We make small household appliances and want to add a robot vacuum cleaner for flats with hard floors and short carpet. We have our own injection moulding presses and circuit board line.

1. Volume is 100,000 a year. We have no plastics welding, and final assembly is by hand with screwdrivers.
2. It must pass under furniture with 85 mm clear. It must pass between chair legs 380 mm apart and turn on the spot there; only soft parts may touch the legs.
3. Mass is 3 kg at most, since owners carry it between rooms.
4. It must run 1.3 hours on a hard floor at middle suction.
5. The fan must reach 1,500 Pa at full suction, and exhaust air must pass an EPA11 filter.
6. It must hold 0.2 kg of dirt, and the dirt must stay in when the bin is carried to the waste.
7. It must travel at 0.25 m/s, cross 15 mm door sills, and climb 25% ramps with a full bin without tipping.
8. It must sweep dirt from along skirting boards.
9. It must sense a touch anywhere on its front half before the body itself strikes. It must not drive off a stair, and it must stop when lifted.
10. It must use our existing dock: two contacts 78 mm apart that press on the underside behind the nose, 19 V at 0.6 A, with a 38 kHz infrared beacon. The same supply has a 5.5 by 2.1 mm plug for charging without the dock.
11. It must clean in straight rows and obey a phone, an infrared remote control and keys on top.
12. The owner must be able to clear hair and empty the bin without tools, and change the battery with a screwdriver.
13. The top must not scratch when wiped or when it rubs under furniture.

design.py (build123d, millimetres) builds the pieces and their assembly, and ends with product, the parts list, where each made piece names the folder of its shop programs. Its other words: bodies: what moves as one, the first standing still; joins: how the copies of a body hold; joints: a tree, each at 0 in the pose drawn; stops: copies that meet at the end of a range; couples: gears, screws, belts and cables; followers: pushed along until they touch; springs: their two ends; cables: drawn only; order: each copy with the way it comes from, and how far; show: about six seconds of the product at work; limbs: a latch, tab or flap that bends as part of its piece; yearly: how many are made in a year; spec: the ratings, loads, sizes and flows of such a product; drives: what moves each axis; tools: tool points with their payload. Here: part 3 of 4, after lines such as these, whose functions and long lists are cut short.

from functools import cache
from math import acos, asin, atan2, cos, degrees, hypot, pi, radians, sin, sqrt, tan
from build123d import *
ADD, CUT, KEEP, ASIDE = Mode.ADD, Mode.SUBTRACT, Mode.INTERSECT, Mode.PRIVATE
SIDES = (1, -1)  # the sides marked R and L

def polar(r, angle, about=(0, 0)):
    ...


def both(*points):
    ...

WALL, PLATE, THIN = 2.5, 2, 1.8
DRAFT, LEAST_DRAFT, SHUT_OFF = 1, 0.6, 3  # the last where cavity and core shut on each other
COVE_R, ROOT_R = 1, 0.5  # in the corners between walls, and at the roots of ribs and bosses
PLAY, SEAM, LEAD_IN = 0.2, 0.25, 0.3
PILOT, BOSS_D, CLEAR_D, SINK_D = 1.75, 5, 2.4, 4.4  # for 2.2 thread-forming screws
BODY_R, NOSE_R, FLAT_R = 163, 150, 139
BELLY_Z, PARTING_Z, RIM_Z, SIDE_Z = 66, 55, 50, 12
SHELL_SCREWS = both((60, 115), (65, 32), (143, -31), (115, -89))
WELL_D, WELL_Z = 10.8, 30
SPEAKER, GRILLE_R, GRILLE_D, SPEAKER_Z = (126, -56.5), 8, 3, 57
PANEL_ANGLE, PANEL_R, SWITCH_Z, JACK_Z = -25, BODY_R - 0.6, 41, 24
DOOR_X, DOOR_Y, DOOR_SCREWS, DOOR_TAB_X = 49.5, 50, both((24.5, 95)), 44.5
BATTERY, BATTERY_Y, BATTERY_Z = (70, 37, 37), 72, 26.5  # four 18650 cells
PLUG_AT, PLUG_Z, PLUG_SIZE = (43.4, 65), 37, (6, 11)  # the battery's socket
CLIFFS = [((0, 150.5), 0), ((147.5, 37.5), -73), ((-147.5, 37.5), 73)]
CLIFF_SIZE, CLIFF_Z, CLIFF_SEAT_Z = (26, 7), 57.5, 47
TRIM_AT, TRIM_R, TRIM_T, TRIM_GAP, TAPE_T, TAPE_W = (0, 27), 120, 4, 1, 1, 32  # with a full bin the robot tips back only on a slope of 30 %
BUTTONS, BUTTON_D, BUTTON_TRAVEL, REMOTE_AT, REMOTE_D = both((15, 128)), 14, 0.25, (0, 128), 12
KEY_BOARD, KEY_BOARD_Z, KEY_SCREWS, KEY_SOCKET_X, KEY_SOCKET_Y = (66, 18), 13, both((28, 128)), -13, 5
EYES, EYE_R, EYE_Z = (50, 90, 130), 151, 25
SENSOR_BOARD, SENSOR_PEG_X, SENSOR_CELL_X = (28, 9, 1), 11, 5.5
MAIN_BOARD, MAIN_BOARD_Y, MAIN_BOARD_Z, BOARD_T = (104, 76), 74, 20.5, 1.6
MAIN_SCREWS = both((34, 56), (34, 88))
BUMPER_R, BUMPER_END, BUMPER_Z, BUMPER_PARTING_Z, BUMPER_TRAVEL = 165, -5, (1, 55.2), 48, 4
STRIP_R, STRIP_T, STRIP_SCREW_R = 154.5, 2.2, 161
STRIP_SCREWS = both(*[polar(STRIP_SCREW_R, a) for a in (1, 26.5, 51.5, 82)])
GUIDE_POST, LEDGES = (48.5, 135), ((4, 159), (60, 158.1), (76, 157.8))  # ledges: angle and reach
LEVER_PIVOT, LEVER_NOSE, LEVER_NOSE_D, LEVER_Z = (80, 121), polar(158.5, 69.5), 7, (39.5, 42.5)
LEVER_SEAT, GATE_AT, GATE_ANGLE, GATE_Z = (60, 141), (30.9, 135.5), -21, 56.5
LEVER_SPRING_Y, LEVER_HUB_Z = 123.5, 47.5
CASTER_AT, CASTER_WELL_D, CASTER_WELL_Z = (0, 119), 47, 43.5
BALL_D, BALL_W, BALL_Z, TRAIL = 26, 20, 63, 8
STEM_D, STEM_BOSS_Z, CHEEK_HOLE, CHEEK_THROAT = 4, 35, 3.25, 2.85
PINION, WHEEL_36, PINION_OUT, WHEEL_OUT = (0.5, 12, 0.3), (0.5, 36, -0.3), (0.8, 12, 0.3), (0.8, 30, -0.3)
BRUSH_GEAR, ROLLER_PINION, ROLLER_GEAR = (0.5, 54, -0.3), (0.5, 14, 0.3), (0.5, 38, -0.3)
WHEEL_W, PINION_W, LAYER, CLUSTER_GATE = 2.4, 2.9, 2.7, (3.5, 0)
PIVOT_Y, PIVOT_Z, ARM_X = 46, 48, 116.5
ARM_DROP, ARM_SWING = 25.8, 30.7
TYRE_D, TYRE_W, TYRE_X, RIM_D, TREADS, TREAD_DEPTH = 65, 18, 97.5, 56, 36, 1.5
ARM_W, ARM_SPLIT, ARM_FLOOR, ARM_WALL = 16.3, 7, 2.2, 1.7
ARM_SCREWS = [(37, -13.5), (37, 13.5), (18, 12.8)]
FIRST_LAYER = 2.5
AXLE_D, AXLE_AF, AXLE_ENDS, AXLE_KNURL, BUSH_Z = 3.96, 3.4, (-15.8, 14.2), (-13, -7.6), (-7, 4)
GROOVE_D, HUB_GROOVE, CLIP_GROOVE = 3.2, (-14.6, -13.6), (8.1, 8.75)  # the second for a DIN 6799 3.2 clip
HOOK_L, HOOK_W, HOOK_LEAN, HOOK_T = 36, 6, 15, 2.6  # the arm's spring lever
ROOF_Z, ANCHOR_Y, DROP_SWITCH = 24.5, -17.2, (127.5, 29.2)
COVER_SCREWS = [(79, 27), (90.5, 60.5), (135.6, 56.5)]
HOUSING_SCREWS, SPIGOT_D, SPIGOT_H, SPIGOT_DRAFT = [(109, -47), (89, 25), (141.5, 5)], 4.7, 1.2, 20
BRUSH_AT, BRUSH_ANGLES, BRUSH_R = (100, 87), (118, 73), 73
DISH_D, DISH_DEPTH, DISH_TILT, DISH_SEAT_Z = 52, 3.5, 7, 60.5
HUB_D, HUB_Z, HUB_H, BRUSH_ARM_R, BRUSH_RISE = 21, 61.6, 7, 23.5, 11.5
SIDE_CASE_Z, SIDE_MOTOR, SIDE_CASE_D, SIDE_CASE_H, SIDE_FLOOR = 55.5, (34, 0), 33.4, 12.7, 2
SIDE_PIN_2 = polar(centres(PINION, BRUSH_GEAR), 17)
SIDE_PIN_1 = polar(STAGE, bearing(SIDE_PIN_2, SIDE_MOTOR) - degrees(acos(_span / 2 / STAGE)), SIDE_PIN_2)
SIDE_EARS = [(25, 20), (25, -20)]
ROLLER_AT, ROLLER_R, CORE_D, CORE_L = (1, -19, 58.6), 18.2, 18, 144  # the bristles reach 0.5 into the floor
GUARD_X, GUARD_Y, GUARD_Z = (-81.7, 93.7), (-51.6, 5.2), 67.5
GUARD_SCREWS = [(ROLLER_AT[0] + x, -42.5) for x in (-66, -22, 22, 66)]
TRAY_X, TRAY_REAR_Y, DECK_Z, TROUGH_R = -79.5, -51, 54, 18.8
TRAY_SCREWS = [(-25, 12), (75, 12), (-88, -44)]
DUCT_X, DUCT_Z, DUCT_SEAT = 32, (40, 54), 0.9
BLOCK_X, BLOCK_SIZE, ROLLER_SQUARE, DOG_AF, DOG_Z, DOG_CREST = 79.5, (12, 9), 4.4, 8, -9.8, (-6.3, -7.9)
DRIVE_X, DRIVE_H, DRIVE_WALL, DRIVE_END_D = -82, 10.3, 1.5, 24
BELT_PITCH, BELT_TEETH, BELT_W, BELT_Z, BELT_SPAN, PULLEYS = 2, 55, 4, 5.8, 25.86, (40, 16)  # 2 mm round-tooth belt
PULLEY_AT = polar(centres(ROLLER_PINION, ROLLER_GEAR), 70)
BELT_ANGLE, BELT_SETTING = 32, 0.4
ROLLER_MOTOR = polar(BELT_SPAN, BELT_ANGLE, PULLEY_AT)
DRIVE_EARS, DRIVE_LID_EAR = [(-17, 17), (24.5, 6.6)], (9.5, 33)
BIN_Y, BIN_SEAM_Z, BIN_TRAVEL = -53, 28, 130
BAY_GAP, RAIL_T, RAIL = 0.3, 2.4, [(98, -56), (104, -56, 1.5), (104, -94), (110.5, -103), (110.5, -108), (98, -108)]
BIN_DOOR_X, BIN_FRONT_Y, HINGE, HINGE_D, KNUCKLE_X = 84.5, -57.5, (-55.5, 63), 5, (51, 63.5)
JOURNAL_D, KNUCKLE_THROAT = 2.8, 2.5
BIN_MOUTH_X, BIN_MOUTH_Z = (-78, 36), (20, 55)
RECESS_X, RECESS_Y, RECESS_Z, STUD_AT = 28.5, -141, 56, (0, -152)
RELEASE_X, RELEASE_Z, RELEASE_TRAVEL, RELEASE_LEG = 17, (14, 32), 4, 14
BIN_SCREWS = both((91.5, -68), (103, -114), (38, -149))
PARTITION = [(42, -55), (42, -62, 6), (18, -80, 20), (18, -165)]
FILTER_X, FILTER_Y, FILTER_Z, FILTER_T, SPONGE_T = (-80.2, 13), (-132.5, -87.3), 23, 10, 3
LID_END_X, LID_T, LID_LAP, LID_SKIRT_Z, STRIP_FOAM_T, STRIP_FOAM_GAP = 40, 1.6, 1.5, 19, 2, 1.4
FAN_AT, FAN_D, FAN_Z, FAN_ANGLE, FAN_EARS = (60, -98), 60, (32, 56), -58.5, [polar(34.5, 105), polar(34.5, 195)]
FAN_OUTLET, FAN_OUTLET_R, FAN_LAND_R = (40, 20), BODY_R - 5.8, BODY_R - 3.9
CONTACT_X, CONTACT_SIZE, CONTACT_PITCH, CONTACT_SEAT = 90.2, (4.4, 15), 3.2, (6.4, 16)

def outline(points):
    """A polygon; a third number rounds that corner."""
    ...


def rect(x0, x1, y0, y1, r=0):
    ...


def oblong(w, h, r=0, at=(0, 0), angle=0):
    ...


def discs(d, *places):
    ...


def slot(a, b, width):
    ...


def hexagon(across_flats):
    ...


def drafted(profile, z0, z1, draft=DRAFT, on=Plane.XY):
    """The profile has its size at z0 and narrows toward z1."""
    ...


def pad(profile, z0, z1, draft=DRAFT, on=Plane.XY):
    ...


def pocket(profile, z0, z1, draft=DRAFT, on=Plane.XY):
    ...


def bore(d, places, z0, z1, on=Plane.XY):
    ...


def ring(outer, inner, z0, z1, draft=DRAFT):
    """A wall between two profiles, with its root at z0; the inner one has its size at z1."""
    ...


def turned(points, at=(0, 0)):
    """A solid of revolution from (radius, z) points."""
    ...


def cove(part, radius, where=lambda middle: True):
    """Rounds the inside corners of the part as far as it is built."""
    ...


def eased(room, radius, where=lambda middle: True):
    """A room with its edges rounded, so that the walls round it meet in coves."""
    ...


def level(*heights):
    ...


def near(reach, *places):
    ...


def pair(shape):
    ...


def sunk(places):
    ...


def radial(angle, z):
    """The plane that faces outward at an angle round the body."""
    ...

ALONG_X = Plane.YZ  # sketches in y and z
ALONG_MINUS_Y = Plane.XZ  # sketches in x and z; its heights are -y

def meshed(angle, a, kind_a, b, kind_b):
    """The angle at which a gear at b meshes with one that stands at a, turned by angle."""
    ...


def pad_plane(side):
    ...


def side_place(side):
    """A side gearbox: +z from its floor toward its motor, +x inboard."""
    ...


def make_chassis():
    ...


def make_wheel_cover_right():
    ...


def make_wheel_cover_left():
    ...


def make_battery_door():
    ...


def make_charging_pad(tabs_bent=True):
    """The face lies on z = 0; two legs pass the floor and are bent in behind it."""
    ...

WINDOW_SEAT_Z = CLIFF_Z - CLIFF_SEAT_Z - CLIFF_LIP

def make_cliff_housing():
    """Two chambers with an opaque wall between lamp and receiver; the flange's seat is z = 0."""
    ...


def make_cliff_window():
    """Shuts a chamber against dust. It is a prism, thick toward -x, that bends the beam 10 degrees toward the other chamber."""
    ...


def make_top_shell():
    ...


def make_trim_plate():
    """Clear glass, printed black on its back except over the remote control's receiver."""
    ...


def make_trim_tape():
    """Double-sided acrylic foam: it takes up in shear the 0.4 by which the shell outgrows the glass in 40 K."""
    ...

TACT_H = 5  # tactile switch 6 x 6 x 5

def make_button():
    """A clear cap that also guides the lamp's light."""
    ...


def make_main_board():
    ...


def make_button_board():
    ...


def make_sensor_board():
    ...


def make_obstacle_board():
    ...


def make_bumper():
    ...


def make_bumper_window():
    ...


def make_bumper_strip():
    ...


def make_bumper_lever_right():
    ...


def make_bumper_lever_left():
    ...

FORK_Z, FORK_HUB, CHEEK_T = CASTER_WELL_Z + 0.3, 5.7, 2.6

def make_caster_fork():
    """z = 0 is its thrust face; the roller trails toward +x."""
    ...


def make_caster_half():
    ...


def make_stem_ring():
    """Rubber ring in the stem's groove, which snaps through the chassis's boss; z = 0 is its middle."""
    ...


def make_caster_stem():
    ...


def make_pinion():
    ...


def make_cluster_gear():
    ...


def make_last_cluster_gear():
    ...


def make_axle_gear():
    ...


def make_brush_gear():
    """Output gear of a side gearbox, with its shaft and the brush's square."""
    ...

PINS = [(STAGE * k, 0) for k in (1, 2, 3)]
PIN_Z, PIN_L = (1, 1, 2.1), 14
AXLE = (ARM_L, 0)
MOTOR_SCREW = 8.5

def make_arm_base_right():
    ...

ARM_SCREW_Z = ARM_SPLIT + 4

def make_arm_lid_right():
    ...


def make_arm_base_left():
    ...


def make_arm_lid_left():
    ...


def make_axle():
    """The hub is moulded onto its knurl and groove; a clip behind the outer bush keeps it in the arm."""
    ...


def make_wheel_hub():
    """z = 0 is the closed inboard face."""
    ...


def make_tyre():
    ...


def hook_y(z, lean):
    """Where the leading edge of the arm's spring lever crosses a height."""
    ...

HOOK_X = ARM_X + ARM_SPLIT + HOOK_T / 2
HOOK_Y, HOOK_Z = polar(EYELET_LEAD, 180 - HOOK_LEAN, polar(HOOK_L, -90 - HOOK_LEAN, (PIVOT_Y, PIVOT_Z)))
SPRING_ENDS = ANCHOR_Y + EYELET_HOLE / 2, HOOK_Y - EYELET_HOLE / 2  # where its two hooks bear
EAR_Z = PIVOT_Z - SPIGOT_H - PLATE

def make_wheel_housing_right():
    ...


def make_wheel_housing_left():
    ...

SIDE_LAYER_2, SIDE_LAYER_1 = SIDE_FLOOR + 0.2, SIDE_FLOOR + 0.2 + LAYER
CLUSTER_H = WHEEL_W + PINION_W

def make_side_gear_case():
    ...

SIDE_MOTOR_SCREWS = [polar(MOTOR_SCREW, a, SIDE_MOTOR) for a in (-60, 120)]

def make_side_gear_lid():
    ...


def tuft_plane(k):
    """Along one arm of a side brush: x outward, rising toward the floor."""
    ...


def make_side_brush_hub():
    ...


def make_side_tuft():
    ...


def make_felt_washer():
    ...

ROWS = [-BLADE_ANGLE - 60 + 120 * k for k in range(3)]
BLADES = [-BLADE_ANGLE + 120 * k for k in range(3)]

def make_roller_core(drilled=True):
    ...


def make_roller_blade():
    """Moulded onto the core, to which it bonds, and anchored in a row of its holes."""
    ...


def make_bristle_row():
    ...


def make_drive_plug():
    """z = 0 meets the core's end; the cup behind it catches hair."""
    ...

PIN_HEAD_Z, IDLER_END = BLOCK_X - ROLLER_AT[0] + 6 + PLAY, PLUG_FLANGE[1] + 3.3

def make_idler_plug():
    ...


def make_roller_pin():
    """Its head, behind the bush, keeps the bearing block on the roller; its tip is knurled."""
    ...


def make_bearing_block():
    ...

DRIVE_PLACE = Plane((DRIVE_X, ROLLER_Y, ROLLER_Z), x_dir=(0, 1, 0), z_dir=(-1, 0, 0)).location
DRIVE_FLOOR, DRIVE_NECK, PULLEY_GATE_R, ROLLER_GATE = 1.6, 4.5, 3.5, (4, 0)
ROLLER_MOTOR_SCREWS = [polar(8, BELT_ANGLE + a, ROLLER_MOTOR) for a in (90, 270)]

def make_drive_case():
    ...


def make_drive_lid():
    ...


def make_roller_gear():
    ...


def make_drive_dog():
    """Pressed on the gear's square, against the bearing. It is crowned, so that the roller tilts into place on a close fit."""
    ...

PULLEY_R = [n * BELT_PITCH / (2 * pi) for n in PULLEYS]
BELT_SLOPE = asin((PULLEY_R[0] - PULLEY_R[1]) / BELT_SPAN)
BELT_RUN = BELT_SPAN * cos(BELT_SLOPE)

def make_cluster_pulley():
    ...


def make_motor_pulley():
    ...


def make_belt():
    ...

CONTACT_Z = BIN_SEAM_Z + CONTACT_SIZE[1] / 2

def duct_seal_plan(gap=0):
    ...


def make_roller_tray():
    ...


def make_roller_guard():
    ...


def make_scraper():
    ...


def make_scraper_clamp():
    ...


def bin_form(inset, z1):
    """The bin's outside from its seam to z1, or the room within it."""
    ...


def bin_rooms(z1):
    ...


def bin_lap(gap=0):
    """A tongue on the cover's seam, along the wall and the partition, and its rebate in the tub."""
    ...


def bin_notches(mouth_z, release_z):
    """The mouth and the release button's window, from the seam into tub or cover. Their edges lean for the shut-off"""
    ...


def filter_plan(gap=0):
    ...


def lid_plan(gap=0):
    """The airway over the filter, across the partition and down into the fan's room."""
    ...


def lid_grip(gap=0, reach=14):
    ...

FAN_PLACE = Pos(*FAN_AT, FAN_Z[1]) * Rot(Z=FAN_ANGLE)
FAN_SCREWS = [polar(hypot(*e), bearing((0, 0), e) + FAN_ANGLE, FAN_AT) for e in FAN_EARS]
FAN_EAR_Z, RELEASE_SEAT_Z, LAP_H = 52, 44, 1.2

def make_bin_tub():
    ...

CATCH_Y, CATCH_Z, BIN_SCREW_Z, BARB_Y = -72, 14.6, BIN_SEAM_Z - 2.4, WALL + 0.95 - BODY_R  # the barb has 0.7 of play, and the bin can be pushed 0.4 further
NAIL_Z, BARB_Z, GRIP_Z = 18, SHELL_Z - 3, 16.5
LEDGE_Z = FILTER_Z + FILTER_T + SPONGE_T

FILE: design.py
@cache
def make_bin_cover():
    seam, top = BIN_SEAM_Z, SIDE_Z
    rails = pair(drafted(outline(RAIL), seam, seam - RAIL_T, 0))
    with BuildPart() as part:
        add(bin_form(0, top))
        add(rails)
        step = drafted(rect(-9.7, 9.7, CATCH_Y, 0), top, CATCH_Z + PLATE) + drafted(rect(-10, 10, CATCH_Y - 14, CATCH_Y + PLATE, 2), top, NAIL_Z + PLATE)
        *rooms, button = bin_rooms(top + PLATE)
        add([eased(room, COVE_R, lambda p: p.Z < seam - 1) - step for room in rooms] + [button], mode=CUT)
        pad(discs(8, *BIN_SCREWS), top + 1, seam, LEAST_DRAFT)
        cove(part, ROOT_R, near(4, *BIN_SCREWS))
        add(bin_form(0, top) + Part(rails), mode=KEEP)

        # the filter's well and the airway under its lid
        for plan, z in ((lid_plan(LID_LAP + PLAY + PLATE), top + LID_T + PLATE), (lid_grip(PLATE), GRIP_Z + PLATE), (lid_plan(PLATE), FILTER_Z + PLATE), (filter_plan(PLATE), LEDGE_Z + LID_T)):
            pad(plan, top + 1, z, LEAST_DRAFT)
        pocket(lid_plan(LID_LAP + PLAY) + lid_grip(), top, top + LID_T, 0)
        pocket(lid_grip() - lid_plan(PLATE), top, GRIP_Z)
        pocket(lid_plan(), top, FILTER_Z, LEAST_DRAFT)
        pocket(lid_plan(0.6), top + LID_T, top + LID_T + 1.4, 30)
        pocket(filter_plan(), top, LEDGE_Z, LEAST_DRAFT)
        bars = Sketch([oblong(PLATE, 60, 0, (FILTER_X[0] + k * (FILTER_X[1] - FILTER_X[0]) / 3, sum(FILTER_Y) / 2)) for k in (1, 2)])
        pocket(filter_plan(-2.4) - bars, LEDGE_Z, LEDGE_Z + LID_T, 0)
        pocket(rect(PARTITION[-1][0] + 2, LID_END_X - 0.5, FILTER_Y[0] + 0.5, FILTER_Y[1] - 0.5, 3), FILTER_Z, FILTER_Z + PLATE, 0)

        pocket(rect(-7.5, 7.5, CATCH_Y - 2, 0), top, CATCH_Z)  # for the door's latch and a fingertip
        pocket(rect(-8, 8, CATCH_Y - 12, CATCH_Y + 0.05), top, NAIL_Z, LEAST_DRAFT)
        pocket(discs(4.8, *BIN_SCREWS), top, BIN_SCREW_Z, LEAST_DRAFT)
        bore(CLEAR_D, BIN_SCREWS, top, seam)
        add(bin_notches(BIN_MOUTH_Z[0], RELEASE_Z[0]), mode=CUT)
        pocket(rect(-8.3, 8.3, BARB_Y - 0.3, -150.7), top, top + PLATE, 0)  # for the release button's barb
        pad(bin_lap(), seam, seam + LAP_H, 0)
    return part.part


def make_filter_lid():
    """A plug that its foam strip holds in the well; four legs keep the filter down against the suction."""
    under = SIDE_Z + LID_T
    with BuildPart() as part:
        pad(lid_plan(LID_LAP) + lid_grip(-PLAY, 7), under, SIDE_Z, 0)
        skirt = ring(lid_plan(-STRIP_FOAM_GAP), lid_plan(-STRIP_FOAM_GAP - 1.5), under, FILTER_Z, LEAST_DRAFT)
        legs = Sketch([oblong(8, 60, 0, (x, sum(FILTER_Y) / 2)) for x in (FILTER_X[0] + 12, FILTER_X[1] - 12)])
        add(skirt & (drafted(lid_plan(), under, LID_SKIRT_Z, 0) + drafted(legs, under, FILTER_Z)))
        cove(part, ROOT_R, level(under))
    return part.part


def make_lid_seal():
    return frame(lid_plan(STRIP_FOAM_T - STRIP_FOAM_GAP), lid_plan(-STRIP_FOAM_GAP), 4)


def make_pre_filter():
    """Washable open-cell sponge that keeps hair and fluff off the pleats."""
    with BuildPart() as part:
        pad(filter_plan(-0.3), 0, SPONGE_T, 0)
    return part.part


def door_plan_xz():
    return rect(-BIN_DOOR_X + 0.5, BIN_DOOR_X - 0.5, SIDE_Z + 0.2, HINGE[1] - 3.3)


FLAP_PEGS = [(x, DUCT_Z[0] - 4.5) for x in (-25, 0, 25)]
DOOR_BACK_Y = BIN_Y - WALL


def latch_wedge():
    """Holds the door's latch and the window over it, and tapers for the shut-off of the finger that forms the barb"""
    return drafted(rect(-6, 6, 0, CATCH_Z + 2.4), -BIN_Y, -CATCH_Y + 7, SHUT_OFF, ALONG_MINUS_Y)


def make_bin_door():
    with BuildPart() as part:
        pad(door_plan_xz(), -BIN_Y, -DOOR_BACK_Y, 0, ALONG_MINUS_Y)
        bead = discs(HINGE_D, HINGE) + rect(DOOR_BACK_Y, BIN_Y, HINGE[1] - 4, HINGE[1])
        pad(bead, 0.3 - KNUCKLE_X[0], KNUCKLE_X[0] - 0.3, 0, ALONG_X)
        add(pair(drafted(bead, KNUCKLE_X[1] + 0.3, BIN_DOOR_X - 0.5, 0, ALONG_X)))
        add(pair(drafted(discs(JOURNAL_D, HINGE), KNUCKLE_X[0] - 1, KNUCKLE_X[1] + 1, 0, ALONG_X)))
        z0, z1 = SIDE_Z + 0.2, CATCH_Z - 0.2  # latch
        tongue = outline([(DOOR_BACK_Y + 1, z0), (CATCH_Y - 5.5, z0 + 0.25), (CATCH_Y - 5.5, z1 - 0.2), (CATCH_Y - 4.5, z1 - 0.15), (CATCH_Y - 0.8, z1 + 1.4), (CATCH_Y - 0.15, z1 + 1.4), (CATCH_Y - 0.15, z1 + 0.05), (DOOR_BACK_Y + 1, z1 - 0.15)])
        add(drafted(tongue, -7, 7, 0, ALONG_X) & latch_wedge())
        add(drafted(rect(-7, 7, z1 - 0.14, z1 + 4), -BIN_Y, -DOOR_BACK_Y, 0, ALONG_MINUS_Y) & latch_wedge(), mode=CUT)  # window for the barb's core
        pad(discs(2.9, *FLAP_PEGS), -DOOR_BACK_Y, -DOOR_BACK_Y + 2, 0, ALONG_MINUS_Y)
        pocket(rect(-DUCT_X, DUCT_X, DUCT_Z[0], DUCT_Z[1] - 1.5, 2), -BIN_Y, -DOOR_BACK_Y, 0, ALONG_MINUS_Y)
    return part.part


def frame(outer, inner, thickness):
    with BuildPart() as part:
        pad(outer - inner, 0, thickness, 0)
    return part.part


FOAM_T, DUCT_FOAM_T = 3.2, 5  # soft polyurethane foam of 5 kPa, squeezed by a quarter to a third: 6 N on the door, 5 N on the bin once it lies back against its barb


def make_door_seal():
    (x0, x1), (z0, z1) = BIN_MOUTH_X, BIN_MOUTH_Z
    return frame(rect(x0 - 4, x1 + 4, z0 - 3.8, z1 + 4, 2), rect(x0, x1, z0, z1, 1), FOAM_T)


def make_duct_seal():
    return frame(duct_seal_plan(), rect(-DUCT_X, DUCT_X, *DUCT_Z, 2), DUCT_FOAM_T)


def make_fan_seal():
    w, h = FAN_OUTLET
    return frame(oblong(w + 6, h + 3, 2), oblong(w - 3, h - 6, 1), FOAM_T)


def make_fan_pad():
    return frame(discs(47), discs(37), PLATE)


def make_inlet_flap():
    return frame(rect(-DUCT_X - 2, DUCT_X + 2, FLAP_PEGS[0][1] - 5, DUCT_Z[1] + 0.3, 2), discs(3, *FLAP_PEGS), 0.5)


RELEASE_TOP, RELEASE_BACK_Y = RELEASE_Z[0] + 0.1, -147
RELEASE_FOOT = RELEASE_Z[1] - RELEASE_TRAVEL


def make_release_button():
    x, z0, z1, mid = RELEASE_X - 0.3, RELEASE_TOP, RELEASE_FOOT, -STUD_AT[1]
    with BuildPart() as part:
        pad(rect(-x, x, z0, z1, 1), mid, BODY_R + 2, LEAST_DRAFT, ALONG_MINUS_Y)
        flanges = rect(-x - 2, x + 2, z0, z1 + RELEASE_LEG, 0.5) - rect(-x + 0.2, x - 0.2, z1, 2 * z1)  # with two legs that guide it in its pocket
        pad(flanges, mid, BODY_R - 3.6, LEAST_DRAFT, ALONG_MINUS_Y)
        pad(flanges, mid, -RELEASE_BACK_Y, LEAST_DRAFT, ALONG_MINUS_Y)
        add(drafted(discs(2 * BODY_R + 1), 0, 50, 0), mode=KEEP)
        barb = outline([(BARB_Y, z0 + 0.5), (BARB_Y, BARB_Z + 0.1), (BARB_Y + 1.5, BARB_Z), (-mid, z0 - 1), (-mid + 1, z0 + 0.5)])
        add(drafted(barb, -9, 9, 0, ALONG_X) & drafted(rect(-8, 8, 0, 20), mid - 1, BODY_R, LEAST_DRAFT, ALONG_MINUS_Y))
        pad(oblong(3.2, 1.8, 0, STUD_AT), z1 - 0.5, z1 + 3, 0)  # tongue in the spring
        pocket(rect(2 - x, x - 2, z0 + 2, z1 - THIN, 1), BODY_R + 1, -RELEASE_BACK_Y + THIN, 1, ALONG_MINUS_Y)
    return part.part


def make_mop_stud():
    """z = 0 is the floor of its well."""
    with BuildPart() as part:
        add(turned([(0, -5.5), (1.45, -5.5), (1.75, -5.2), (1.75, 0), (3.5, 0), (3.5, 3, 0.4), (1.6, 3), (1.6, 1.2), (0, 1.2)]))
    return part.part


# ---------------------------------------------------------------- springs: wire, outside diameter, active coils, free and fitted length

WHEEL_SPRING = (0.8, 7, 39, 44, round(SPRING_ENDS[1] - SPRING_ENDS[0], 1))  # inside its hooks, wound just open: 7.6 N at a wheel that carries 8.6 N
LEVER_SPRING = (0.35, 5, 10, 23, LEVER_SEAT[1] - LEVER_SPRING_Y)
RELEASE_SPRING = (0.5, 5.5, 9, 22, RELEASE_SEAT_Z - RELEASE_FOOT)


def coil(wire, outer, coils, free, fitted):
    return frame(discs(outer), discs(outer - 2 * wire), fitted)


def make_wheel_spring():
    return coil(*WHEEL_SPRING)


def make_lever_spring():
    return coil(*LEVER_SPRING)


def make_release_spring():
    return coil(*RELEASE_SPRING)


# ---------------------------------------------------------------- bought parts

def revolved(points):
    with BuildPart() as part:
        add(turned(points))
    return part.part


def screw(d, length, head, tip=None):
    """head: its outline from the shank outward and over the top; a cross recess is cut into it."""
    r, tip, top = d / 2, tip or 0.8 * d, head[-1][1]
    with BuildPart() as part:
        add(turned([(0, -length), (r - 0.9 * tip / 2, -length), (r, tip - length), *head]))
        for angle in (0, 90):
            pocket(oblong(d * 1.1, d * 0.25, 0, (0, 0), angle), top, top - 0.4 * d, 10)
    return part.part


def pan_screw(d, length, head_d, head_h, tip=None):
    return screw(d, length, [(d / 2, 0), (head_d / 2, 0), (head_d / 2, 0.55 * head_h), (head_d / 3, head_h), (0, head_h)], tip)


def flat_screw(length):
    return screw(2.2, length, [(1.1, -1.2), (2.1, -0.2), (2.1, 0), (0, 0)], 1)


def make_flange_screw(washer_d=7.5):
    return screw(2.2, 6.5, [(1.1, 0), (washer_d / 2, 0), (washer_d / 2, 0.6), (2.1, 0.6), (1.5, 1.7), (0, 1.7)], 1)


def dowel(d, length):
    c = d / 10
    return revolved([(0, 0), (d / 2 - c, 0), (d / 2, c), (d / 2, length - c), (d / 2 - c, length), (0, length)])


def sleeve(bore_d, outer, length):
    return frame(discs(outer), discs(bore_d), length)


def make_clip():
    return frame(discs(7), discs(3.2) + rect(0, 4, -1.35, 1.35), 0.6)


def motor_can(d, length, boss, shaft_d, screws, thread, tag_angle=90):
    """Its face is z = 0; the can lies behind it, with two solder tags."""
    with BuildPart() as part:
        add(turned([(0, boss[1]), (boss[0] / 2, boss[1]), (boss[0] / 2, 0), (d / 2, 0, 1), (d / 2, -length, 0.5), (4, -length), (4, -length - 1.5), (0, -length - 1.5)]))
        pad(Sketch([oblong(0.5, 2.5, 0, polar(way * (d / 2 - 3.5), tag_angle), tag_angle) for way in SIDES]), -length, -length - 2.5, 0)
        bore(shaft_d + 0.05, [(0, 0)], -length - 2, boss[1])
        bore(thread, both((screws, 0)), -4, 0)
    return part.part


WHEEL_MOTOR_L, SIDE_MOTOR_L, ROLLER_MOTOR_L = 30.8, 19.5, 37.8


def make_wheel_motor():
    with BuildPart() as part:
        add(motor_can(24.4, WHEEL_MOTOR_L, (6.4, 1.7), 2, MOTOR_SCREW, 2))
        add(drafted(discs(22) - discs(5), -WHEEL_MOTOR_L - 1.5, -WHEEL_MOTOR_L - 2.7, 0))  # Hall board
    return part.part


def make_wheel_motor_shaft():
    back = -WHEEL_MOTOR_L - 3.7  # with the encoder's magnet disc
    return revolved([(0, 5.2), (1, 5.2), (1, back), (7, back), (7, back - 2.5), (0, back - 2.5)])


def make_side_motor():
    return motor_can(32, SIDE_MOTOR_L, (6.4, 1.7), 2, MOTOR_SCREW, 2, 30)


def make_roller_motor():
    return motor_can(27.7, ROLLER_MOTOR_L, (10, 2), 2.3, 8, 2.5)


def shaft(d, back, front):
    return revolved([(0, -back), (d / 2, -back), (d / 2, front), (0, front)])


FAN_H, FAN_REACH = FAN_Z[1] - FAN_Z[0], FAN_OUTLET_R - hypot(*FAN_AT)


def make_blower():
    """Its back is z = 0, the eye looks to -z and the outlet to +x."""
    w, h = FAN_OUTLET
    mid = -FAN_H / 2 - 1
    with BuildPart() as part:
        pad(discs(FAN_D), 0, -FAN_H, 0)
        pad(oblong(w + 3, h, 2, (0, mid)), 0, FAN_REACH, 0, ALONG_X)
        pad(Sketch([slot(e, (e[0] * 0.8, e[1] * 0.8), 7) for e in FAN_EARS]), FAN_EAR_Z - FAN_Z[1], FAN_EAR_Z - FAN_Z[1] - PLATE, 0)
        pocket(discs(FAN_D - 5, (1, 0)), -3, 1.5 - FAN_H, 0)
        pocket(oblong(w - 3, h - 6, 1, (0, mid)), 0, FAN_REACH, 0, ALONG_X)
        pad(discs(26), -3, -10, 0)  # stator and driver
        bore(26, [(0, 0)], -FAN_H, 2 - FAN_H)
        bore(3.05, [(0, 0)], -1, -10)
        bore(CLEAR_D, FAN_EARS, 0, -FAN_H)
    return part.part


def make_impeller():
    with BuildPart() as part:
        add(turned([(0, -1.2), (1.5, -1.2), (1.5, -10.3), (25, -10.3), (25, -11.5), (6, -11.5), (2, -15), (0, -15)]))
        pad(Sketch([slot(polar(11, 40 * k), polar(24.4, 40 * k + 45), 1) for k in range(9)]), -11, 3 - FAN_H, 0)
    return part.part


PLEATS, FILTER_GAP = 40, STRIP_FOAM_GAP + 0.2  # the well narrows by its draft


def make_filter():
    """A pleated pack in a frame; z = 0 is its clean face and the air passes along z."""
    (x0, x1), (y0, y1), t = FILTER_X, FILTER_Y, FILTER_T
    inset = FILTER_GAP + 0.5
    folds = [(x0 + inset + (x1 - x0 - 2 * inset) * k / (2 * PLEATS), t / 2 + (t / 2 - 1.5) * (-1) ** k) for k in range(2 * PLEATS + 1)]
    with BuildPart() as part:
        pad(outline([(x, z + 1.4) for x, z in folds] + [(x, z - 1.4) for x, z in folds[::-1]]), -y1, -y0, 0, ALONG_MINUS_Y)
        add(drafted(filter_plan(-inset), 0, t, 0), mode=KEEP)
        pad(filter_plan(-FILTER_GAP) - filter_plan(-FILTER_GAP - 1), 0, t, 0)
        pad(oblong(10, 1, 0, (x1 - FILTER_GAP - 5, (y0 + y1) / 2)), 1, -7, 0)  # by this tab it is lifted out
    return part.part


def make_filter_seal():
    return frame(filter_plan(STRIP_FOAM_T - FILTER_GAP), filter_plan(-FILTER_GAP), 6)


def make_battery():
    length, w, h = BATTERY
    with BuildPart() as part:
        pad(oblong(w, h, 9), -length / 2, length / 2, 0, ALONG_X)
    return part.part


def make_battery_socket():
    """Snaps into a cut-out; the panel's face is z = 0."""
    w, h = PLUG_SIZE
    with BuildPart() as part:
        pad(oblong(w, h), -6, 10, 0)
        pad(oblong(w, h + 2.6), 0, 1.2, 0)
        pad(outline([(way * (h / 2 + u), z) for way in SIDES for u, z in ((0, -5.5), (0.6, -2.5), (0.6, -2.1))[::way]]), -1.5, 1.5, 0, ALONG_X)
        pocket(oblong(w - 1.6, h - 1.6), 10, 2, 0)
    return part.part


def make_battery_plug():
    w, h = PLUG_SIZE
    with BuildPart() as part:
        pad(oblong(w - 1.58, h - 1.58), 2, 10, 0)
        pad(oblong(w, h), 10, 15, 0)
    return part.part

def make_speaker():
    return revolved([(0, -1.2), (12, -0.6), (12, 0), (14, 0), (14, -1.5), (11, -2.6), (6.75, -2.6), (6.75, -5), (0, -5)])


def make_drop_switch():
    """Subminiature microswitch, 12.8 x 6.5 x 5.8; the origin lies between its holes."""
    with BuildPart() as part:
        pad(rect(-6.4, 6.4, -1.5, 5), -2.9, 2.9, 0)
        pad(Sketch([rect(x - 0.6, x + 0.6, -5, -1.5) for x in (-5.08, 0, 5.08)]), -0.25, 0.25, 0)
        bore(2, both((3.25, 0)), -3, 3)
        pocket(rect(1.7, 4.3, 2.5, 5), -1.3, 1.3, 0)
    return part.part


PLUNGER_Y = hook_y(ROOF_Z - 2.9 - 1.2, HOOK_LEAN) - DROP_SWITCH[1] + 0.04


def make_drop_switch_plunger():
    with BuildPart() as part:
        pad(rect(1.8, 4.2, 2.8, PLUNGER_Y), -1.2, 1.2, 0)
    return part.part


def make_gate():
    """Slotted infrared gate; its base is z = 0."""
    with BuildPart() as part:
        pad(oblong(12, 6), 0, -9.5, 0)
        pocket(oblong(4.4, 7), -9.5, -3.2, 0)
    return part.part


def make_tact_switch():
    with BuildPart() as part:
        pad(oblong(6, 6), 0, 3.5, 0)
        bore(3.6, [(0, 0)], 1.5, 3.5)
    return part.part


def make_power_switch():
    """Rocker switch for a 13.5 x 8.5 cut-out; the panel's face is z = 0."""
    with BuildPart() as part:
        pad(oblong(15, 10.5, 0.8), 0, 1.5, 0)
        pad(oblong(13.4, 8.4), 0, -9, 0)
        pad(outline([(-5.5, 1), (5.5, 1), (5.5, 1.7), (0, 1.8), (-5.5, 2.6)]), -3.3, 3.3, 0, ALONG_MINUS_Y)
        pad(outline([(-6.6, -6), (6.6, -6), (7.2, -2.6), (6.6, -2.2), (-6.6, -2.2), (-7.2, -2.6)]), -2, 2, 0, ALONG_MINUS_Y)
        pad(Sketch([oblong(0.6, 3.5, 0, at) for at in both((2.5, 0))]), -9, -13, 0)
    return part.part


def make_jack():
    """DC socket 5.5 x 2.1."""
    return revolved([(0, -13), (3.25, -13), (3.25, -8), (4, -8), (4, 0), (5, 0), (5, 2), (2.85, 2), (2.85, -7), (1, -7), (1, 0), (0, 0)])


def make_jack_nut():
    return frame(hexagon(13), discs(8), 4)


def make_connector(pins):
    """Half of a four-pole spring-pin connector; its front is z = 0."""
    w, h = CONTACT_SIZE
    with BuildPart() as part:
        pad(oblong(w + 0.08 if pins else w - 0.3, h), 0, -4, 0)
        if pins:
            pad(oblong(w + 1.6, h + 1.6), 0, 0.5, 0)
        else:  # flanges before and behind the wall
            pad(oblong(w + 1.6, h - 1), 0.2, 1, 0)
            pad(oblong(w + 1.6, h - 1), -2.6, -3.6, 0)
            pad(oblong(w - 0.3, h - 1), 0, 0.2, 0)
        pad(discs(1.5 if pins else 2.4, *[(0, CONTACT_PITCH * (k - 1.5)) for k in range(4)]), 0, TRAY_REAR_Y - BIN_Y - 1.2 if pins else 1.2, 0)
    return part.part


# ---------------------------------------------------------------- places

HAND = {1: "right", -1: "left"}
FLIP = Rot(X=180)


def arm_place(side):
    return Plane((side * ARM_X, PIVOT_Y, PIVOT_Z), x_dir=(0, *polar(1, 180 - ARM_DROP)), z_dir=(side, 0, 0)).location


def train(places, kinds):
    """Angles of a row of gears in mesh; kinds: for each stage, the driving and the driven teeth."""
    angles = [0]
    for a, b, (driver, driven) in zip(places, places[1:], kinds):
        angles.append(meshed(angles[-1], a, driver, b, driven))
    return angles


ARM_ANGLES = train([(0, 0), *PINS, AXLE], [(PINION, WHEEL_36)] * 3 + [(PINION_OUT, WHEEL_OUT)])
SIDE_AXES = [(0, 0), SIDE_PIN_2, SIDE_PIN_1, SIDE_MOTOR]


def side_angles(side):
    """From the brush back to the motor; the brush's angle is turned from the body's frame into the gearbox's."""
    brush = 90 + 90 * side - BRUSH_ANGLES[side < 0]
    angles = [brush]
    for a, b, wheel in zip(SIDE_AXES, SIDE_AXES[1:], (BRUSH_GEAR, WHEEL_36, WHEEL_36)):
        angles.append(meshed(angles[-1], a, wheel, b, PINION))
    return angles


def on_arm(side, at, z, angle=0):
    return arm_place(side) * Pos(*at, z) * Rot(Z=angle)


def on_side(side, at, z, angle=0):
    return side_place(side) * Pos(*at, z) * Rot(Z=angle)


def side_cluster(side, k, z):
    return on_side(side, SIDE_AXES[k], z + CLUSTER_H, side_angles(side)[k]) * FLIP


def wheel_place(side):
    return on_arm(side, AXLE, TYRE_X - ARM_X, ARM_ANGLES[4])


def brush_place(side):
    return Pos(side * BRUSH_AT[0], BRUSH_AT[1], HUB_Z) * Rot(Z=BRUSH_ANGLES[side < 0])


def drop_switch_place(side):
    return Pos(side * DROP_SWITCH[0], DROP_SWITCH[1], ROOF_Z - 2.9) * Rot(Y=90 - 90 * side)


def cliff_place(at, angle):
    return Pos(*at, CLIFF_SEAT_Z) * Rot(Z=angle)


def eye_place(angle):
    return radial(angle, EYE_Z).offset(EYE_R - 1 - SENSOR_BOARD[2]).location


def on_drive(at, z, angle=0):
    return DRIVE_PLACE * Pos(*at, z) * Rot(Z=angle)


def from_inside(places, z):
    return [Pos(x, y, z) * FLIP for x, y in places]


CLIFF_BOARDS = [cliff_place(*c) * Pos(0, 0, -1.5 - SENSOR_BOARD[2]) for c in CLIFFS]
SWITCH_PLACE, JACK_PLACE = (radial(PANEL_ANGLE, z).offset(PANEL_R).location for z in (SWITCH_Z, JACK_Z))
ROLLER_PLACE = Plane(ROLLER_AT, x_dir=(0, 0, 1), z_dir=(1, 0, 0)).location
BLOCK_PLACE = ROLLER_PLACE * Pos(0, 0, BLOCK_X - ROLLER_AT[0])
FORK_PLACE = Pos(*CASTER_AT, FORK_Z)
BALL_AT = (CASTER_AT[0] + TRAIL, CASTER_AT[1], BALL_Z)
MAIN_BOARD_PLACE = Pos(0, MAIN_BOARD_Y, MAIN_BOARD_Z) * Rot(Y=180)
KEY_BOARD_PLACE = Pos(0, KEY_SCREWS[0][1], KEY_BOARD_Z + BOARD_T) * Rot(Y=180)
PULLEY_ANGLE = BELT_ANGLE + 90 - degrees(BELT_SLOPE) + 180 / PULLEYS[0]
MOTOR_PULLEY_ANGLE = BELT_ANGLE + 90 - degrees(BELT_SLOPE) - degrees((BELT_PITCH / 2 - BELT_RUN) % BELT_PITCH / PULLEY_R[1])
_gear_angle = meshed(PULLEY_ANGLE, PULLEY_AT, ROLLER_PINION, (0, 0), ROLLER_GEAR)
ROLLER_GEAR_ANGLE = (_gear_angle + 180 / ROLLER_GEAR[1]) % (360 / ROLLER_GEAR[1]) - 180 / ROLLER_GEAR[1]
WHEEL_SPRING_Y = SPRING_ENDS[1]
LEVER_MID_Z = sum(LEVER_Z) / 2
FAN_OUT = FAN_PLACE * Plane((FAN_REACH, 0, -FAN_H / 2 - 1), x_dir=(0, 1, 0), z_dir=(1, 0, 0)).location

if __name__ == "__main__":
    flat, long_flat, flange = flat_screw(8), flat_screw(18), make_flange_screw()
    short, long, big = pan_screw(2.2, 6.5, 4.2, 1.83), pan_screw(2.2, 9.5, 4.2, 1.83), pan_screw(2.9, 13, 5.5, 2.41)
    m2, m25 = pan_screw(2, 5, 4, 1.6, 0.25), pan_screw(2.5, 5, 5, 2.1, 0.3)
    pinion, cluster_gear, last_cluster, axle_gear, brush_gear = make_pinion(), make_cluster_gear(), make_last_cluster_gear(), make_axle_gear(), make_brush_gear()
    pin_14, pin_12, bush, axle, hub, tyre = dowel(2, PIN_L), dowel(2, 12), sleeve(4, 8, 4), make_axle(), make_wheel_hub(), make_tyre()
    side_case, side_lid, brush_hub, tuft = make_side_gear_case(), make_side_gear_lid(), make_side_brush_hub(), make_side_tuft()
    wheel_motor, side_motor, blade, bristles = make_wheel_motor(), make_side_motor(), make_roller_blade(), make_bristle_row()
    cliff_housing, cliff_window, sensor_board, charging_pad = make_cliff_housing(), make_cliff_window(), make_sensor_board(), make_charging_pad()
    assembly = Compound(children=[
        Pos() * make_chassis(),  # Chassis-1
        Pos() * make_top_shell(),  # Top shell-1
        Pos() * make_trim_plate(),  # Trim plate-1
        Pos(0, 0, TRIM_T) * make_trim_tape(),  # Trim tape-1
        *[Pos(*at) * make_button() for at in BUTTONS],  # Button
        KEY_BOARD_PLACE * make_button_board(),  # Button board-1
        *[Pos(*at, KEY_BOARD_Z) * FLIP * make_tact_switch() for at in BUTTONS],  # Key switch
        *[Pos(*at, KEY_BOARD_Z - TACT_H) * shaft(3.5, 0, 3.2) for at in BUTTONS],  # Key plunger
        MAIN_BOARD_PLACE * make_main_board(),  # Main board-1
        *[cliff_place(*c) * cliff_housing for c in CLIFFS],  # Cliff sensor housing
        *[cliff_place(*c) * Rot(Z=a) * Pos(SENSOR_CELL_X, 0, WINDOW_SEAT_Z) * cliff_window for c in CLIFFS for a in (0, 180)],  # Cliff sensor window
        *[p * sensor_board for p in CLIFF_BOARDS],  # Infrared sensor board
        *[eye_place(a) * make_obstacle_board() for a in EYES],  # Obstacle board
        *[pad_plane(s).location * charging_pad for s in SIDES],  # Charging pad
        Pos(0, BATTERY_Y, BATTERY_Z + BATTERY[2] / 2) * make_battery(),  # Battery-1
        Pos(*PLUG_AT, PLUG_Z) * make_battery_socket(),  # Battery socket-1
        Pos(*PLUG_AT, PLUG_Z) * make_battery_plug(),  # Battery plug-1
        Pos() * make_battery_door(),  # Battery door-1
        Pos(*SPEAKER, SPEAKER_Z) * make_speaker(),  # Speaker-1
        SWITCH_PLACE * make_power_switch(),  # Power switch-1
        JACK_PLACE * make_jack(),  # Charging jack-1
        JACK_PLACE * Pos(0, 0, -6.1) * make_jack_nut(),  # Jack nut-1
        Pos() * make_bumper(),  # Bumper-1
        Pos() * make_bumper_window(),  # Bumper window-1
        Pos() * make_bumper_strip(),  # Bumper strip-1
        Pos() * make_bumper_lever_right(),  # Right bumper lever-1
        Pos() * make_bumper_lever_left(),  # Left bumper lever-1
        *[Pos(s * LEVER_SEAT[0], LEVER_SPRING_Y, LEVER_MID_Z) * Rot(X=-90) * make_lever_spring() for s in SIDES],  # Lever spring
        *[Pos(s * GATE_AT[0], GATE_AT[1], GATE_Z) * Rot(Z=s * GATE_ANGLE) * make_gate() for s in SIDES],  # Bumper gate
        FORK_PLACE * make_caster_fork(),  # Caster fork-1
        FORK_PLACE * Pos(0, 0, FORK_HUB) * make_caster_stem(),  # Caster stem-1
        Pos(*CASTER_AT, STEM_BOSS_Z - 0.4) * make_stem_ring(),  # Stem ring-1
        *[Pos(*BALL_AT) * Rot(X=90 * s) * make_caster_half() for s in SIDES],  # Caster roller half
        Pos(*BALL_AT) * Rot(X=90) * Pos(0, 0, -13) * dowel(3, 26),  # Caster axle-1
        Pos() * make_wheel_cover_right(),  # Right wheel cover-1
        Pos() * make_wheel_cover_left(),  # Left wheel cover-1
        Pos() * make_wheel_housing_right(),  # Right wheel housing-1
        Pos() * make_wheel_housing_left(),  # Left wheel housing-1
        arm_place(1) * make_arm_base_right(),  # Right arm base-1
        arm_place(-1) * make_arm_base_left(),  # Left arm base-1
        arm_place(1) * make_arm_lid_right(),  # Right arm lid-1
        arm_place(-1) * make_arm_lid_left(),  # Left arm lid-1
        *[on_arm(s, (0, 0), 0, 90) * wheel_motor for s in SIDES],  # Wheel motor
        *[arm_place(s) * make_wheel_motor_shaft() for s in SIDES],  # Wheel motor shaft
        *[p * pinion for p in [on_arm(s, (0, 0), FIRST_LAYER - 0.25) for s in SIDES] + [on_side(s, SIDE_MOTOR, SIDE_LAYER_1 + PINION_W - 0.2, side_angles(s)[3]) for s in SIDES]],  # Pinion
        *[on_arm(s, PINS[k], FIRST_LAYER + k * LAYER, ARM_ANGLES[k + 1]) * cluster_gear for s in SIDES for k in (0, 1)],  # Cluster gear
        *[side_cluster(s, k, z) * cluster_gear for s in SIDES for k, z in ((2, SIDE_LAYER_1), (1, SIDE_LAYER_2))],  # Cluster gear
        *[on_arm(s, PINS[2], FIRST_LAYER + 2 * LAYER, ARM_ANGLES[3]) * last_cluster for s in SIDES],  # Last cluster gear
        *[on_arm(s, AXLE, 0, ARM_ANGLES[4]) * axle_gear for s in SIDES],  # Axle gear
        *[on_arm(s, at, z) * pin_14 for s in SIDES for at, z in zip(PINS, PIN_Z)],  # Arm gear pin
        *[on_arm(s, AXLE, z) * bush for s in SIDES for z in BUSH_Z],  # Axle bush
        *[on_arm(s, AXLE, 0, ARM_ANGLES[4]) * axle for s in SIDES],  # Axle
        *[on_arm(s, AXLE, CLIP_GROOVE[0] + 0.02, 180) * make_clip() for s in SIDES],  # Axle clip
        *[wheel_place(s) * hub for s in SIDES],  # Wheel hub
        *[wheel_place(s) * tyre for s in SIDES],  # Tyre
        *[Pos(s * HOOK_X, WHEEL_SPRING_Y, HOOK_Z) * Rot(X=90) * make_wheel_spring() for s in SIDES],  # Wheel spring
        *[drop_switch_place(s) * make_drop_switch() for s in SIDES],  # Drop switch
        *[drop_switch_place(s) * make_drop_switch_plunger() for s in SIDES],  # Drop switch plunger
        *[side_place(s) * side_case for s in SIDES],  # Side gear case
        *[on_side(s, (0, 0), SIDE_FLOOR - 6) * sleeve(6, 8, 6) for s in SIDES],  # Brush bush
        *[side_place(s) * side_lid for s in SIDES],  # Side gear lid
        *[on_side(s, SIDE_MOTOR, SIDE_CASE_H + PLATE, 120) * FLIP * side_motor for s in SIDES],  # Side motor
        *[on_side(s, SIDE_MOTOR, SIDE_CASE_H + PLATE) * FLIP * shaft(2, SIDE_MOTOR_L + 1, 7) for s in SIDES],  # Side motor shaft
        *[on_side(s, (0, 0), 0, side_angles(s)[0]) * brush_gear for s in SIDES],  # Brush gear
        *[p * pin_12 for p in [on_side(s, at, 0.9) for s in SIDES for at in SIDE_AXES[:3]] + [on_drive(PULLEY_AT, -1.1)]],  # Gear pin
        *[Pos(s * BRUSH_AT[0], BRUSH_AT[1], DISH_SEAT_Z) * make_felt_washer() for s in SIDES],  # Felt washer
        *[brush_place(s) * brush_hub for s in SIDES],  # Side brush hub
        *[brush_place(s) * tuft_plane(k).location * tuft for s in SIDES for k in range(3)],  # Side brush bristles
        Pos() * make_roller_tray(),  # Roller tray-1
        DRIVE_PLACE * make_drive_case(),  # Drive case-1
        DRIVE_PLACE * make_drive_lid(),  # Drive lid-1
        on_drive(ROLLER_MOTOR, 0, BELT_ANGLE + 90) * make_roller_motor(),  # Roller motor-1
        on_drive(ROLLER_MOTOR, 0) * shaft(2.3, ROLLER_MOTOR_L + 1, 10),  # Roller motor shaft-1
        on_drive(ROLLER_MOTOR, 0, MOTOR_PULLEY_ANGLE) * make_motor_pulley(),  # Motor pulley-1
        on_drive(PULLEY_AT, 0, PULLEY_ANGLE) * make_cluster_pulley(),  # Cluster pulley-1
        on_drive(PULLEY_AT, BELT_Z, BELT_ANGLE) * make_belt(),  # Belt-1
        DRIVE_PLACE * make_roller_gear(),  # Roller gear-1
        DRIVE_PLACE * make_drive_dog(),  # Drive dog-1
        on_drive((0, 0), -4.4) * revolved([(5.5, 0), (6.5, 0), (6.5, 5), (5.5, 5), (5.5, 4.7), (4.15, 4.7), (4.15, 0.3), (5.5, 0.3)]),  # Drive bearing outer ring-1
        on_drive((0, 0), -4.4) * sleeve(6, 8.2, 5),  # Drive bearing inner ring-1
        ROLLER_PLACE * make_roller_core(),  # Roller core-1
        *[ROLLER_PLACE * Rot(Z=a) * blade for a in BLADES],  # Roller blade
        *[ROLLER_PLACE * Rot(Z=a) * bristles for a in ROWS],  # Roller bristles
        ROLLER_PLACE * Pos(0, 0, -CORE_L / 2) * make_drive_plug(),  # Drive plug-1
        ROLLER_PLACE * Pos(0, 0, CORE_L / 2) * FLIP * make_idler_plug(),  # Idler plug-1
        ROLLER_PLACE * Pos(0, 0, PIN_HEAD_Z) * make_roller_pin(),  # Roller pin-1
        BLOCK_PLACE * make_bearing_block(),  # Bearing block-1
        BLOCK_PLACE * sleeve(3.03, 6, 6),  # Roller bush-1
        Pos() * make_roller_guard(),  # Roller guard-1
        Pos() * make_scraper(),  # Scraper-1
        Pos() * make_scraper_clamp(),  # Scraper clamp-1
        ALONG_MINUS_Y.offset(-TRAY_REAR_Y - DUCT_SEAT).location * make_duct_seal(),  # Duct seal-1
        ALONG_MINUS_Y.offset(-TRAY_REAR_Y).location * Pos(CONTACT_X, CONTACT_Z) * make_connector(True),  # Fan connector pins-1
        Pos(CONTACT_X, BIN_Y, CONTACT_Z) * Rot(X=-90) * make_connector(False),  # Fan connector pads-1
        Pos() * make_bin_tub(),  # Bin tub-1
        Pos() * make_bin_cover(),  # Bin cover-1
        Pos() * make_bin_door(),  # Bin door-1
        ALONG_MINUS_Y.offset(-DOOR_BACK_Y).location * make_door_seal(),  # Door seal-1
        ALONG_MINUS_Y.offset(-DOOR_BACK_Y).location * make_inlet_flap(),  # Inlet flap-1
        Pos(0, 0, FILTER_Z + FILTER_T) * make_pre_filter(),  # Pre-filter-1
        Pos(0, 0, FILTER_Z) * make_filter(),  # Filter-1
        Pos(0, 0, FILTER_Z + 2.5) * make_filter_seal(),  # Filter seal-1
        Pos() * make_filter_lid(),  # Filter lid-1
        Pos(0, 0, LID_SKIRT_Z - 4.2) * make_lid_seal(),  # Lid seal-1
        FAN_PLACE * make_blower(),  # Blower-1
        FAN_PLACE * make_impeller(),  # Impeller-1
        FAN_PLACE * make_fan_pad(),  # Fan pad-1
        FAN_OUT * make_fan_seal(),  # Fan seal-1
        Pos() * make_release_button(),  # Release button-1
        Pos(*STUD_AT, RELEASE_FOOT) * make_release_spring(),  # Release spring-1
        Pos(*STUD_AT, RECESS_Z - 4) * make_mop_stud(),  # Mop stud-1
        *[Pos(*at, WELL_Z) * big for at in SHELL_SCREWS],  # Shell screw
        *[Pos(*at) * flat for at in sunk(both(*COVER_SCREWS))],  # Cover screw
        *[Pos(*at) * flat for at in sunk(DOOR_SCREWS)],  # Door screw
        *[Pos(*at, BUMPER_Z[1] + STRIP_T) * flat for at in STRIP_SCREWS],  # Strip screw
        *[Pos(*at, GUARD_Z) * flat for at in GUARD_SCREWS],  # Guard screw
        on_drive(DRIVE_LID_EAR, DRIVE_H + DRIVE_WALL) * flat,  # Drive lid screw-1
        *[on_drive(at, DRIVE_H + DRIVE_WALL) * long_flat for at in DRIVE_EARS],  # Drive screw
        *[p * long for p in from_inside(both(*HOUSING_SCREWS), EAR_Z)],  # Housing screw
        *[p * long for p in from_inside(TRAY_SCREWS, DECK_Z)],  # Tray screw
        *[on_side(s, at, SIDE_CASE_H + PLATE) * long for s in SIDES for at in SIDE_EARS],  # Gearbox screw
        *[on_arm(s, (x, s * y), ARM_SCREW_Z) * long for s in SIDES for x, y in ARM_SCREWS],  # Arm screw
        *[p * long for p in from_inside(BIN_SCREWS, BIN_SCREW_Z)],  # Bin screw
        *[p * long for p in from_inside(FAN_SCREWS, FAN_EAR_Z - PLATE)],  # Fan screw
        *[p * short for p in from_inside(MAIN_SCREWS, MAIN_BOARD_Z - BOARD_T) + [Pos(*at, KEY_BOARD_Z + BOARD_T) for at in KEY_SCREWS]],  # Board screw
        *[p * make_flange_screw(10) for p in from_inside(both(GUIDE_POST), BUMPER_PARTING_Z - PLATE - PLAY)],  # Guide screw
        *[p * flange for p in from_inside(both(LEVER_PIVOT), LEVER_Z[0] - 0.1)],  # Post screw
        *[on_arm(s, (0, way * MOTOR_SCREW), ARM_FLOOR) * m2 for s in SIDES for way in SIDES],  # Motor screw
        *[on_side(s, at, SIDE_CASE_H) * FLIP * m2 for s in SIDES for at in SIDE_MOTOR_SCREWS],  # Motor screw
        *[on_drive(at, DRIVE_FLOOR) * m25 for at in ROLLER_MOTOR_SCREWS],  # Roller motor screw
    ])


# ---------------------------------------------------------------- product

def copies(name, *numbers):
    return [f"{name}-{k}" for k in numbers]


def first(name, count):
    return copies(name, *range(1, count + 1))


def point(place, *xyz):
    return [round(v, 3) for v in (place * Pos(*xyz)).position]


def way_of(place, *xyz):
    return [round(b - a, 4) for a, b in zip(place.position, (place * Pos(*xyz)).position)]


def made(name, material, finish, **more):
    return name, {"folder": name.lower().replace(" ", "_").replace("-", "_"), "material": material, "finish": finish, **more}


def bought(name, sold_as, material=None, finish=None, grams=None, **more):
    return name, {"bought": sold_as, **({"material": material, "finish": finish, "grams": grams} if material else {}), **more}


def tapped(spacing, d, pitch):
    return [{"male": False, "d": d, "pitch": pitch, "from": [x, 0, 0], "to": [x, 0, -4]} for x in (spacing, -spacing)]


def own_screw(name, sold_as, start, length, grams):
    return bought(name, sold_as, "steel", "zinc steel", grams, threads=[{"male": True, "d": 2.2, "pitch": -0.8, "from": [0, 0, -start], "to": [0, 0, -length]}])


BLACK, GREEN, SMOKE, WHITE = "#242426 plastic", "#2fbf9a plastic", "#34343a plastic", "white plastic"
POM = "acetal (POM)"
WHEEL_MOTOR = "brushed DC motor 370, 12 V, 6000 rpm, 4 W, stall 18 mN m 1.1 A, with knurled shaft and Hall encoder"
SIDE_MOTOR_NAME = "brushed DC motor 500, 12 V, 7200 rpm, 2 W, stall 8 mN m 0.6 A, with knurled shaft"
ROLLER_MOTOR_NAME = "brushed DC motor 385, 12 V, 9500 rpm, 12 W, stall 50 mN m 4.3 A, with knurled shaft"
BLOWER = "brushless DC motor with blower fan wheel and scroll, 14.4 V 15 W, 19000 rpm, 1500 Pa, with driver"
MICROSWITCH = "subminiature microswitch 12.8 x 6.5 x 5.8, long-travel plunger, 1 A"
TACT = "tactile switch 6 x 6 x 5, 1.6 N"

PIECES = dict([
    *[made(n, "ABS", BLACK) for n in ("Chassis", "Top shell", "Battery door", "Bumper", "Bumper strip", "Right wheel cover", "Left wheel cover", "Right wheel housing", "Left wheel housing",
                                      "Wheel hub", "Side gear case", "Side gear lid", "Roller tray", "Drive case", "Drive lid", "Roller guard", "Scraper clamp", "Cliff sensor housing")],
    *[made(n, "PA6-GF30", "#18181a plastic") for n in ("Right arm base", "Left arm base", "Right arm lid", "Left arm lid", "Drive dog")],
    *[made(n, POM, WHITE) for n in ("Pinion", "Cluster gear", "Axle gear", "Cluster pulley", "Motor pulley", "Right bumper lever", "Left bumper lever")],
    *[made(n, "PA6", "#e8e2cc plastic") for n in ("Last cluster gear", "Brush gear", "Roller gear")],
    *[made(n, POM, BLACK) for n in ("Caster fork", "Caster roller half", "Drive plug", "Idler plug", "Bearing block")],
    *[made(n, "ABS", SMOKE) for n in ("Bin tub", "Bin cover", "Bin door", "Filter lid")],
    *[made(n, "foam", "black foam") for n in ("Door seal", "Duct seal", "Fan seal", "Trim tape", "Pre-filter")],
    *[made(n, "spring steel", "steel") for n in ("Wheel spring", "Lever spring", "Release spring")],
    *[made(n, "FR4", "green") for n in ("Main board", "Button board", "Infrared sensor board", "Obstacle board")],
    *[made(n, "cold-heading steel C10C", "steel") for n in ("Axle", "Caster stem", "Roller pin")],
    bought("Trim plate", "toughened glass disc 240 x 4, edges ground, two holes, printed on the back with a spot left clear to infrared", "glass", "black glass", 448),
    made("Button", "PC", "clear"),  # hard-coated, as is the top shell's outside
    made("Cliff sensor window", "PC", "clear"),
    made("Bumper window", "PC", "#17141c plastic"),  # black to the eye, clear to infrared
    made("Charging pad", "brass C260", "nickel", set=True),
    made("Tyre", "TPE", "#3a3a3b rubber"),
    made("Side brush hub", "TPU", GREEN),
    made("Felt washer", "felt", "dark grey felt"),
    made("Roller core", "ABS", GREEN),
    made("Roller blade", "TPE", "#38383a rubber"),
    made("Scraper", "rubber EPDM", "#3c3a36 rubber"),
    made("Inlet flap", "rubber EPDM", "grey rubber", flexible=True),
    made("Fan pad", "rubber EPDM", "black rubber"),
    made("Release button", "ABS", GREEN),
    made("Mop stud", "stainless steel 304", "stainless steel"),
    bought("Battery", "lithium-ion battery pack 4S 18650, 14.4 V 2000 mAh, with protection board and thermistor", "cells in a sleeve", "blue plastic", 190),
    bought("Battery socket", "snap-in panel connector, 3 poles, 3 mm pitch, 8 A", "PA6", "black plastic", 1.2),
    bought("Battery plug", "cable plug connector, 3 poles, 3 mm pitch, 8 A, on the pack's lead", "PA6", "white plastic", 0.8),
    bought("Wheel motor", WHEEL_MOTOR, "steel", "zinc steel", 52, threads=tapped(MOTOR_SCREW, 2, 0.4)),
    bought("Wheel motor shaft", WHEEL_MOTOR, "steel", "steel", 3),
    bought("Side motor", SIDE_MOTOR_NAME, "steel", "zinc steel", 45, threads=tapped(MOTOR_SCREW, 2, 0.4)),
    bought("Side motor shaft", SIDE_MOTOR_NAME, "steel", "steel", 0.7),
    bought("Roller motor", ROLLER_MOTOR_NAME, "steel", "zinc steel", 75, threads=tapped(8, 2.5, 0.45)),
    bought("Roller motor shaft", ROLLER_MOTOR_NAME, "steel", "steel", 1.6),
    bought("Blower", BLOWER, "PBT", "black plastic", 58),
    bought("Impeller", BLOWER, "PBT", "grey plastic", 7),
    bought("Filter", "pleated air filter EPA11, 90 x 42 x 10, in a frame", "ABS", "white", 7),
    bought("Filter seal", "self-adhesive foam tape 6 x 2", "foam", "black foam", 0.3),
    bought("Lid seal", "self-adhesive foam tape 4 x 2", "foam", "black foam", 0.3),
    bought("Belt", "timing belt round-tooth 2 mm, 4 wide, endless, 110 long, 55 teeth", "rubber", "black rubber", 0.6, flexible=True),
    bought("Side brush bristles", "nylon bristle bundle, 0.15 mm filaments, 58 long", "nylon bristles", "#77777a plastic", 0.4, flexible=True),
    bought("Roller bristles", "nylon bristles, 0.15 mm filaments, a row of 31 tufts", "nylon bristles", "#0e0e0e plastic", 2, flexible=True),
    bought("Speaker", "voice speaker with film cone, 28 mm, 8 ohm 0.5 W", "zinc steel", "black", 5.5),
    bought("Power switch", "rectangular rocker switch 15 x 10.5, cut-out 13.5 x 8.5, 1-pole, 6 A", "PA6", "black plastic", 2.5),
    bought("Charging jack", "JACK 5.5x2.1"),
    bought("Jack nut", "ISO4035 M8x1"),
    bought("Drop switch", MICROSWITCH, "PBT", "black plastic", 0.5),
    bought("Drop switch plunger", MICROSWITCH, "PBT", "red plastic", 0.05),
    bought("Key switch", TACT, "PA6", "black plastic", 0.25),
    bought("Key plunger", TACT, "PA6", "black plastic", 0.05),
    bought("Bumper gate", "slotted infrared photo-interrupter sensor, 4 mm gap, 3.3 V, with lead", "PC", "black plastic", 0.6),
    bought("Fan connector pins", "spring-pin connector, 4 poles, 3 A, 2 mm stroke", "PA6", "black plastic", 1),
    bought("Fan connector pads", "target connector for spring pins, 4 poles, 3 A", "PA6", "black plastic", 1),
    bought("Axle bush", "sintered bronze bush 4 x 8 x 4", "sintered bronze", "bronze", 1),
    bought("Brush bush", "sintered bronze bush 6 x 8 x 6", "sintered bronze", "bronze", 0.9),
    bought("Roller bush", "sintered bronze bush 3 x 6 x 6", "sintered bronze", "bronze", 0.8),
    bought("Drive bearing outer ring", "BEARING 686"),
    bought("Drive bearing inner ring", "BEARING 686"),
    bought("Arm gear pin", "ISO2338 2x14"),
    bought("Gear pin", "ISO2338 2x12"),
    bought("Caster axle", "grooved pin ISO 8742 3 x 26", "steel", "zinc steel", 1.4),  # grooved in its middle third only; the plain ends run in the fork
    bought("Stem ring", "O-ring 2.5 x 1, nitrile rubber", "rubber", "black rubber", 0.01),
    bought("Axle clip", "DIN6799 3.2"),
    bought("Shell screw", "TAPPING 2.9x13"),
    bought("Board screw", "TAPPING 2.2x6.5"),
    bought("Motor screw", "ISO7045 M2x5"),  # the motors' screws go in with thread-locking compound
    bought("Roller motor screw", "ISO7045 M2.5x5"),
    *[bought(f"{n} screw", "TAPPING 2.2x9.5") for n in ("Housing", "Tray", "Gearbox", "Arm", "Bin", "Fan")],
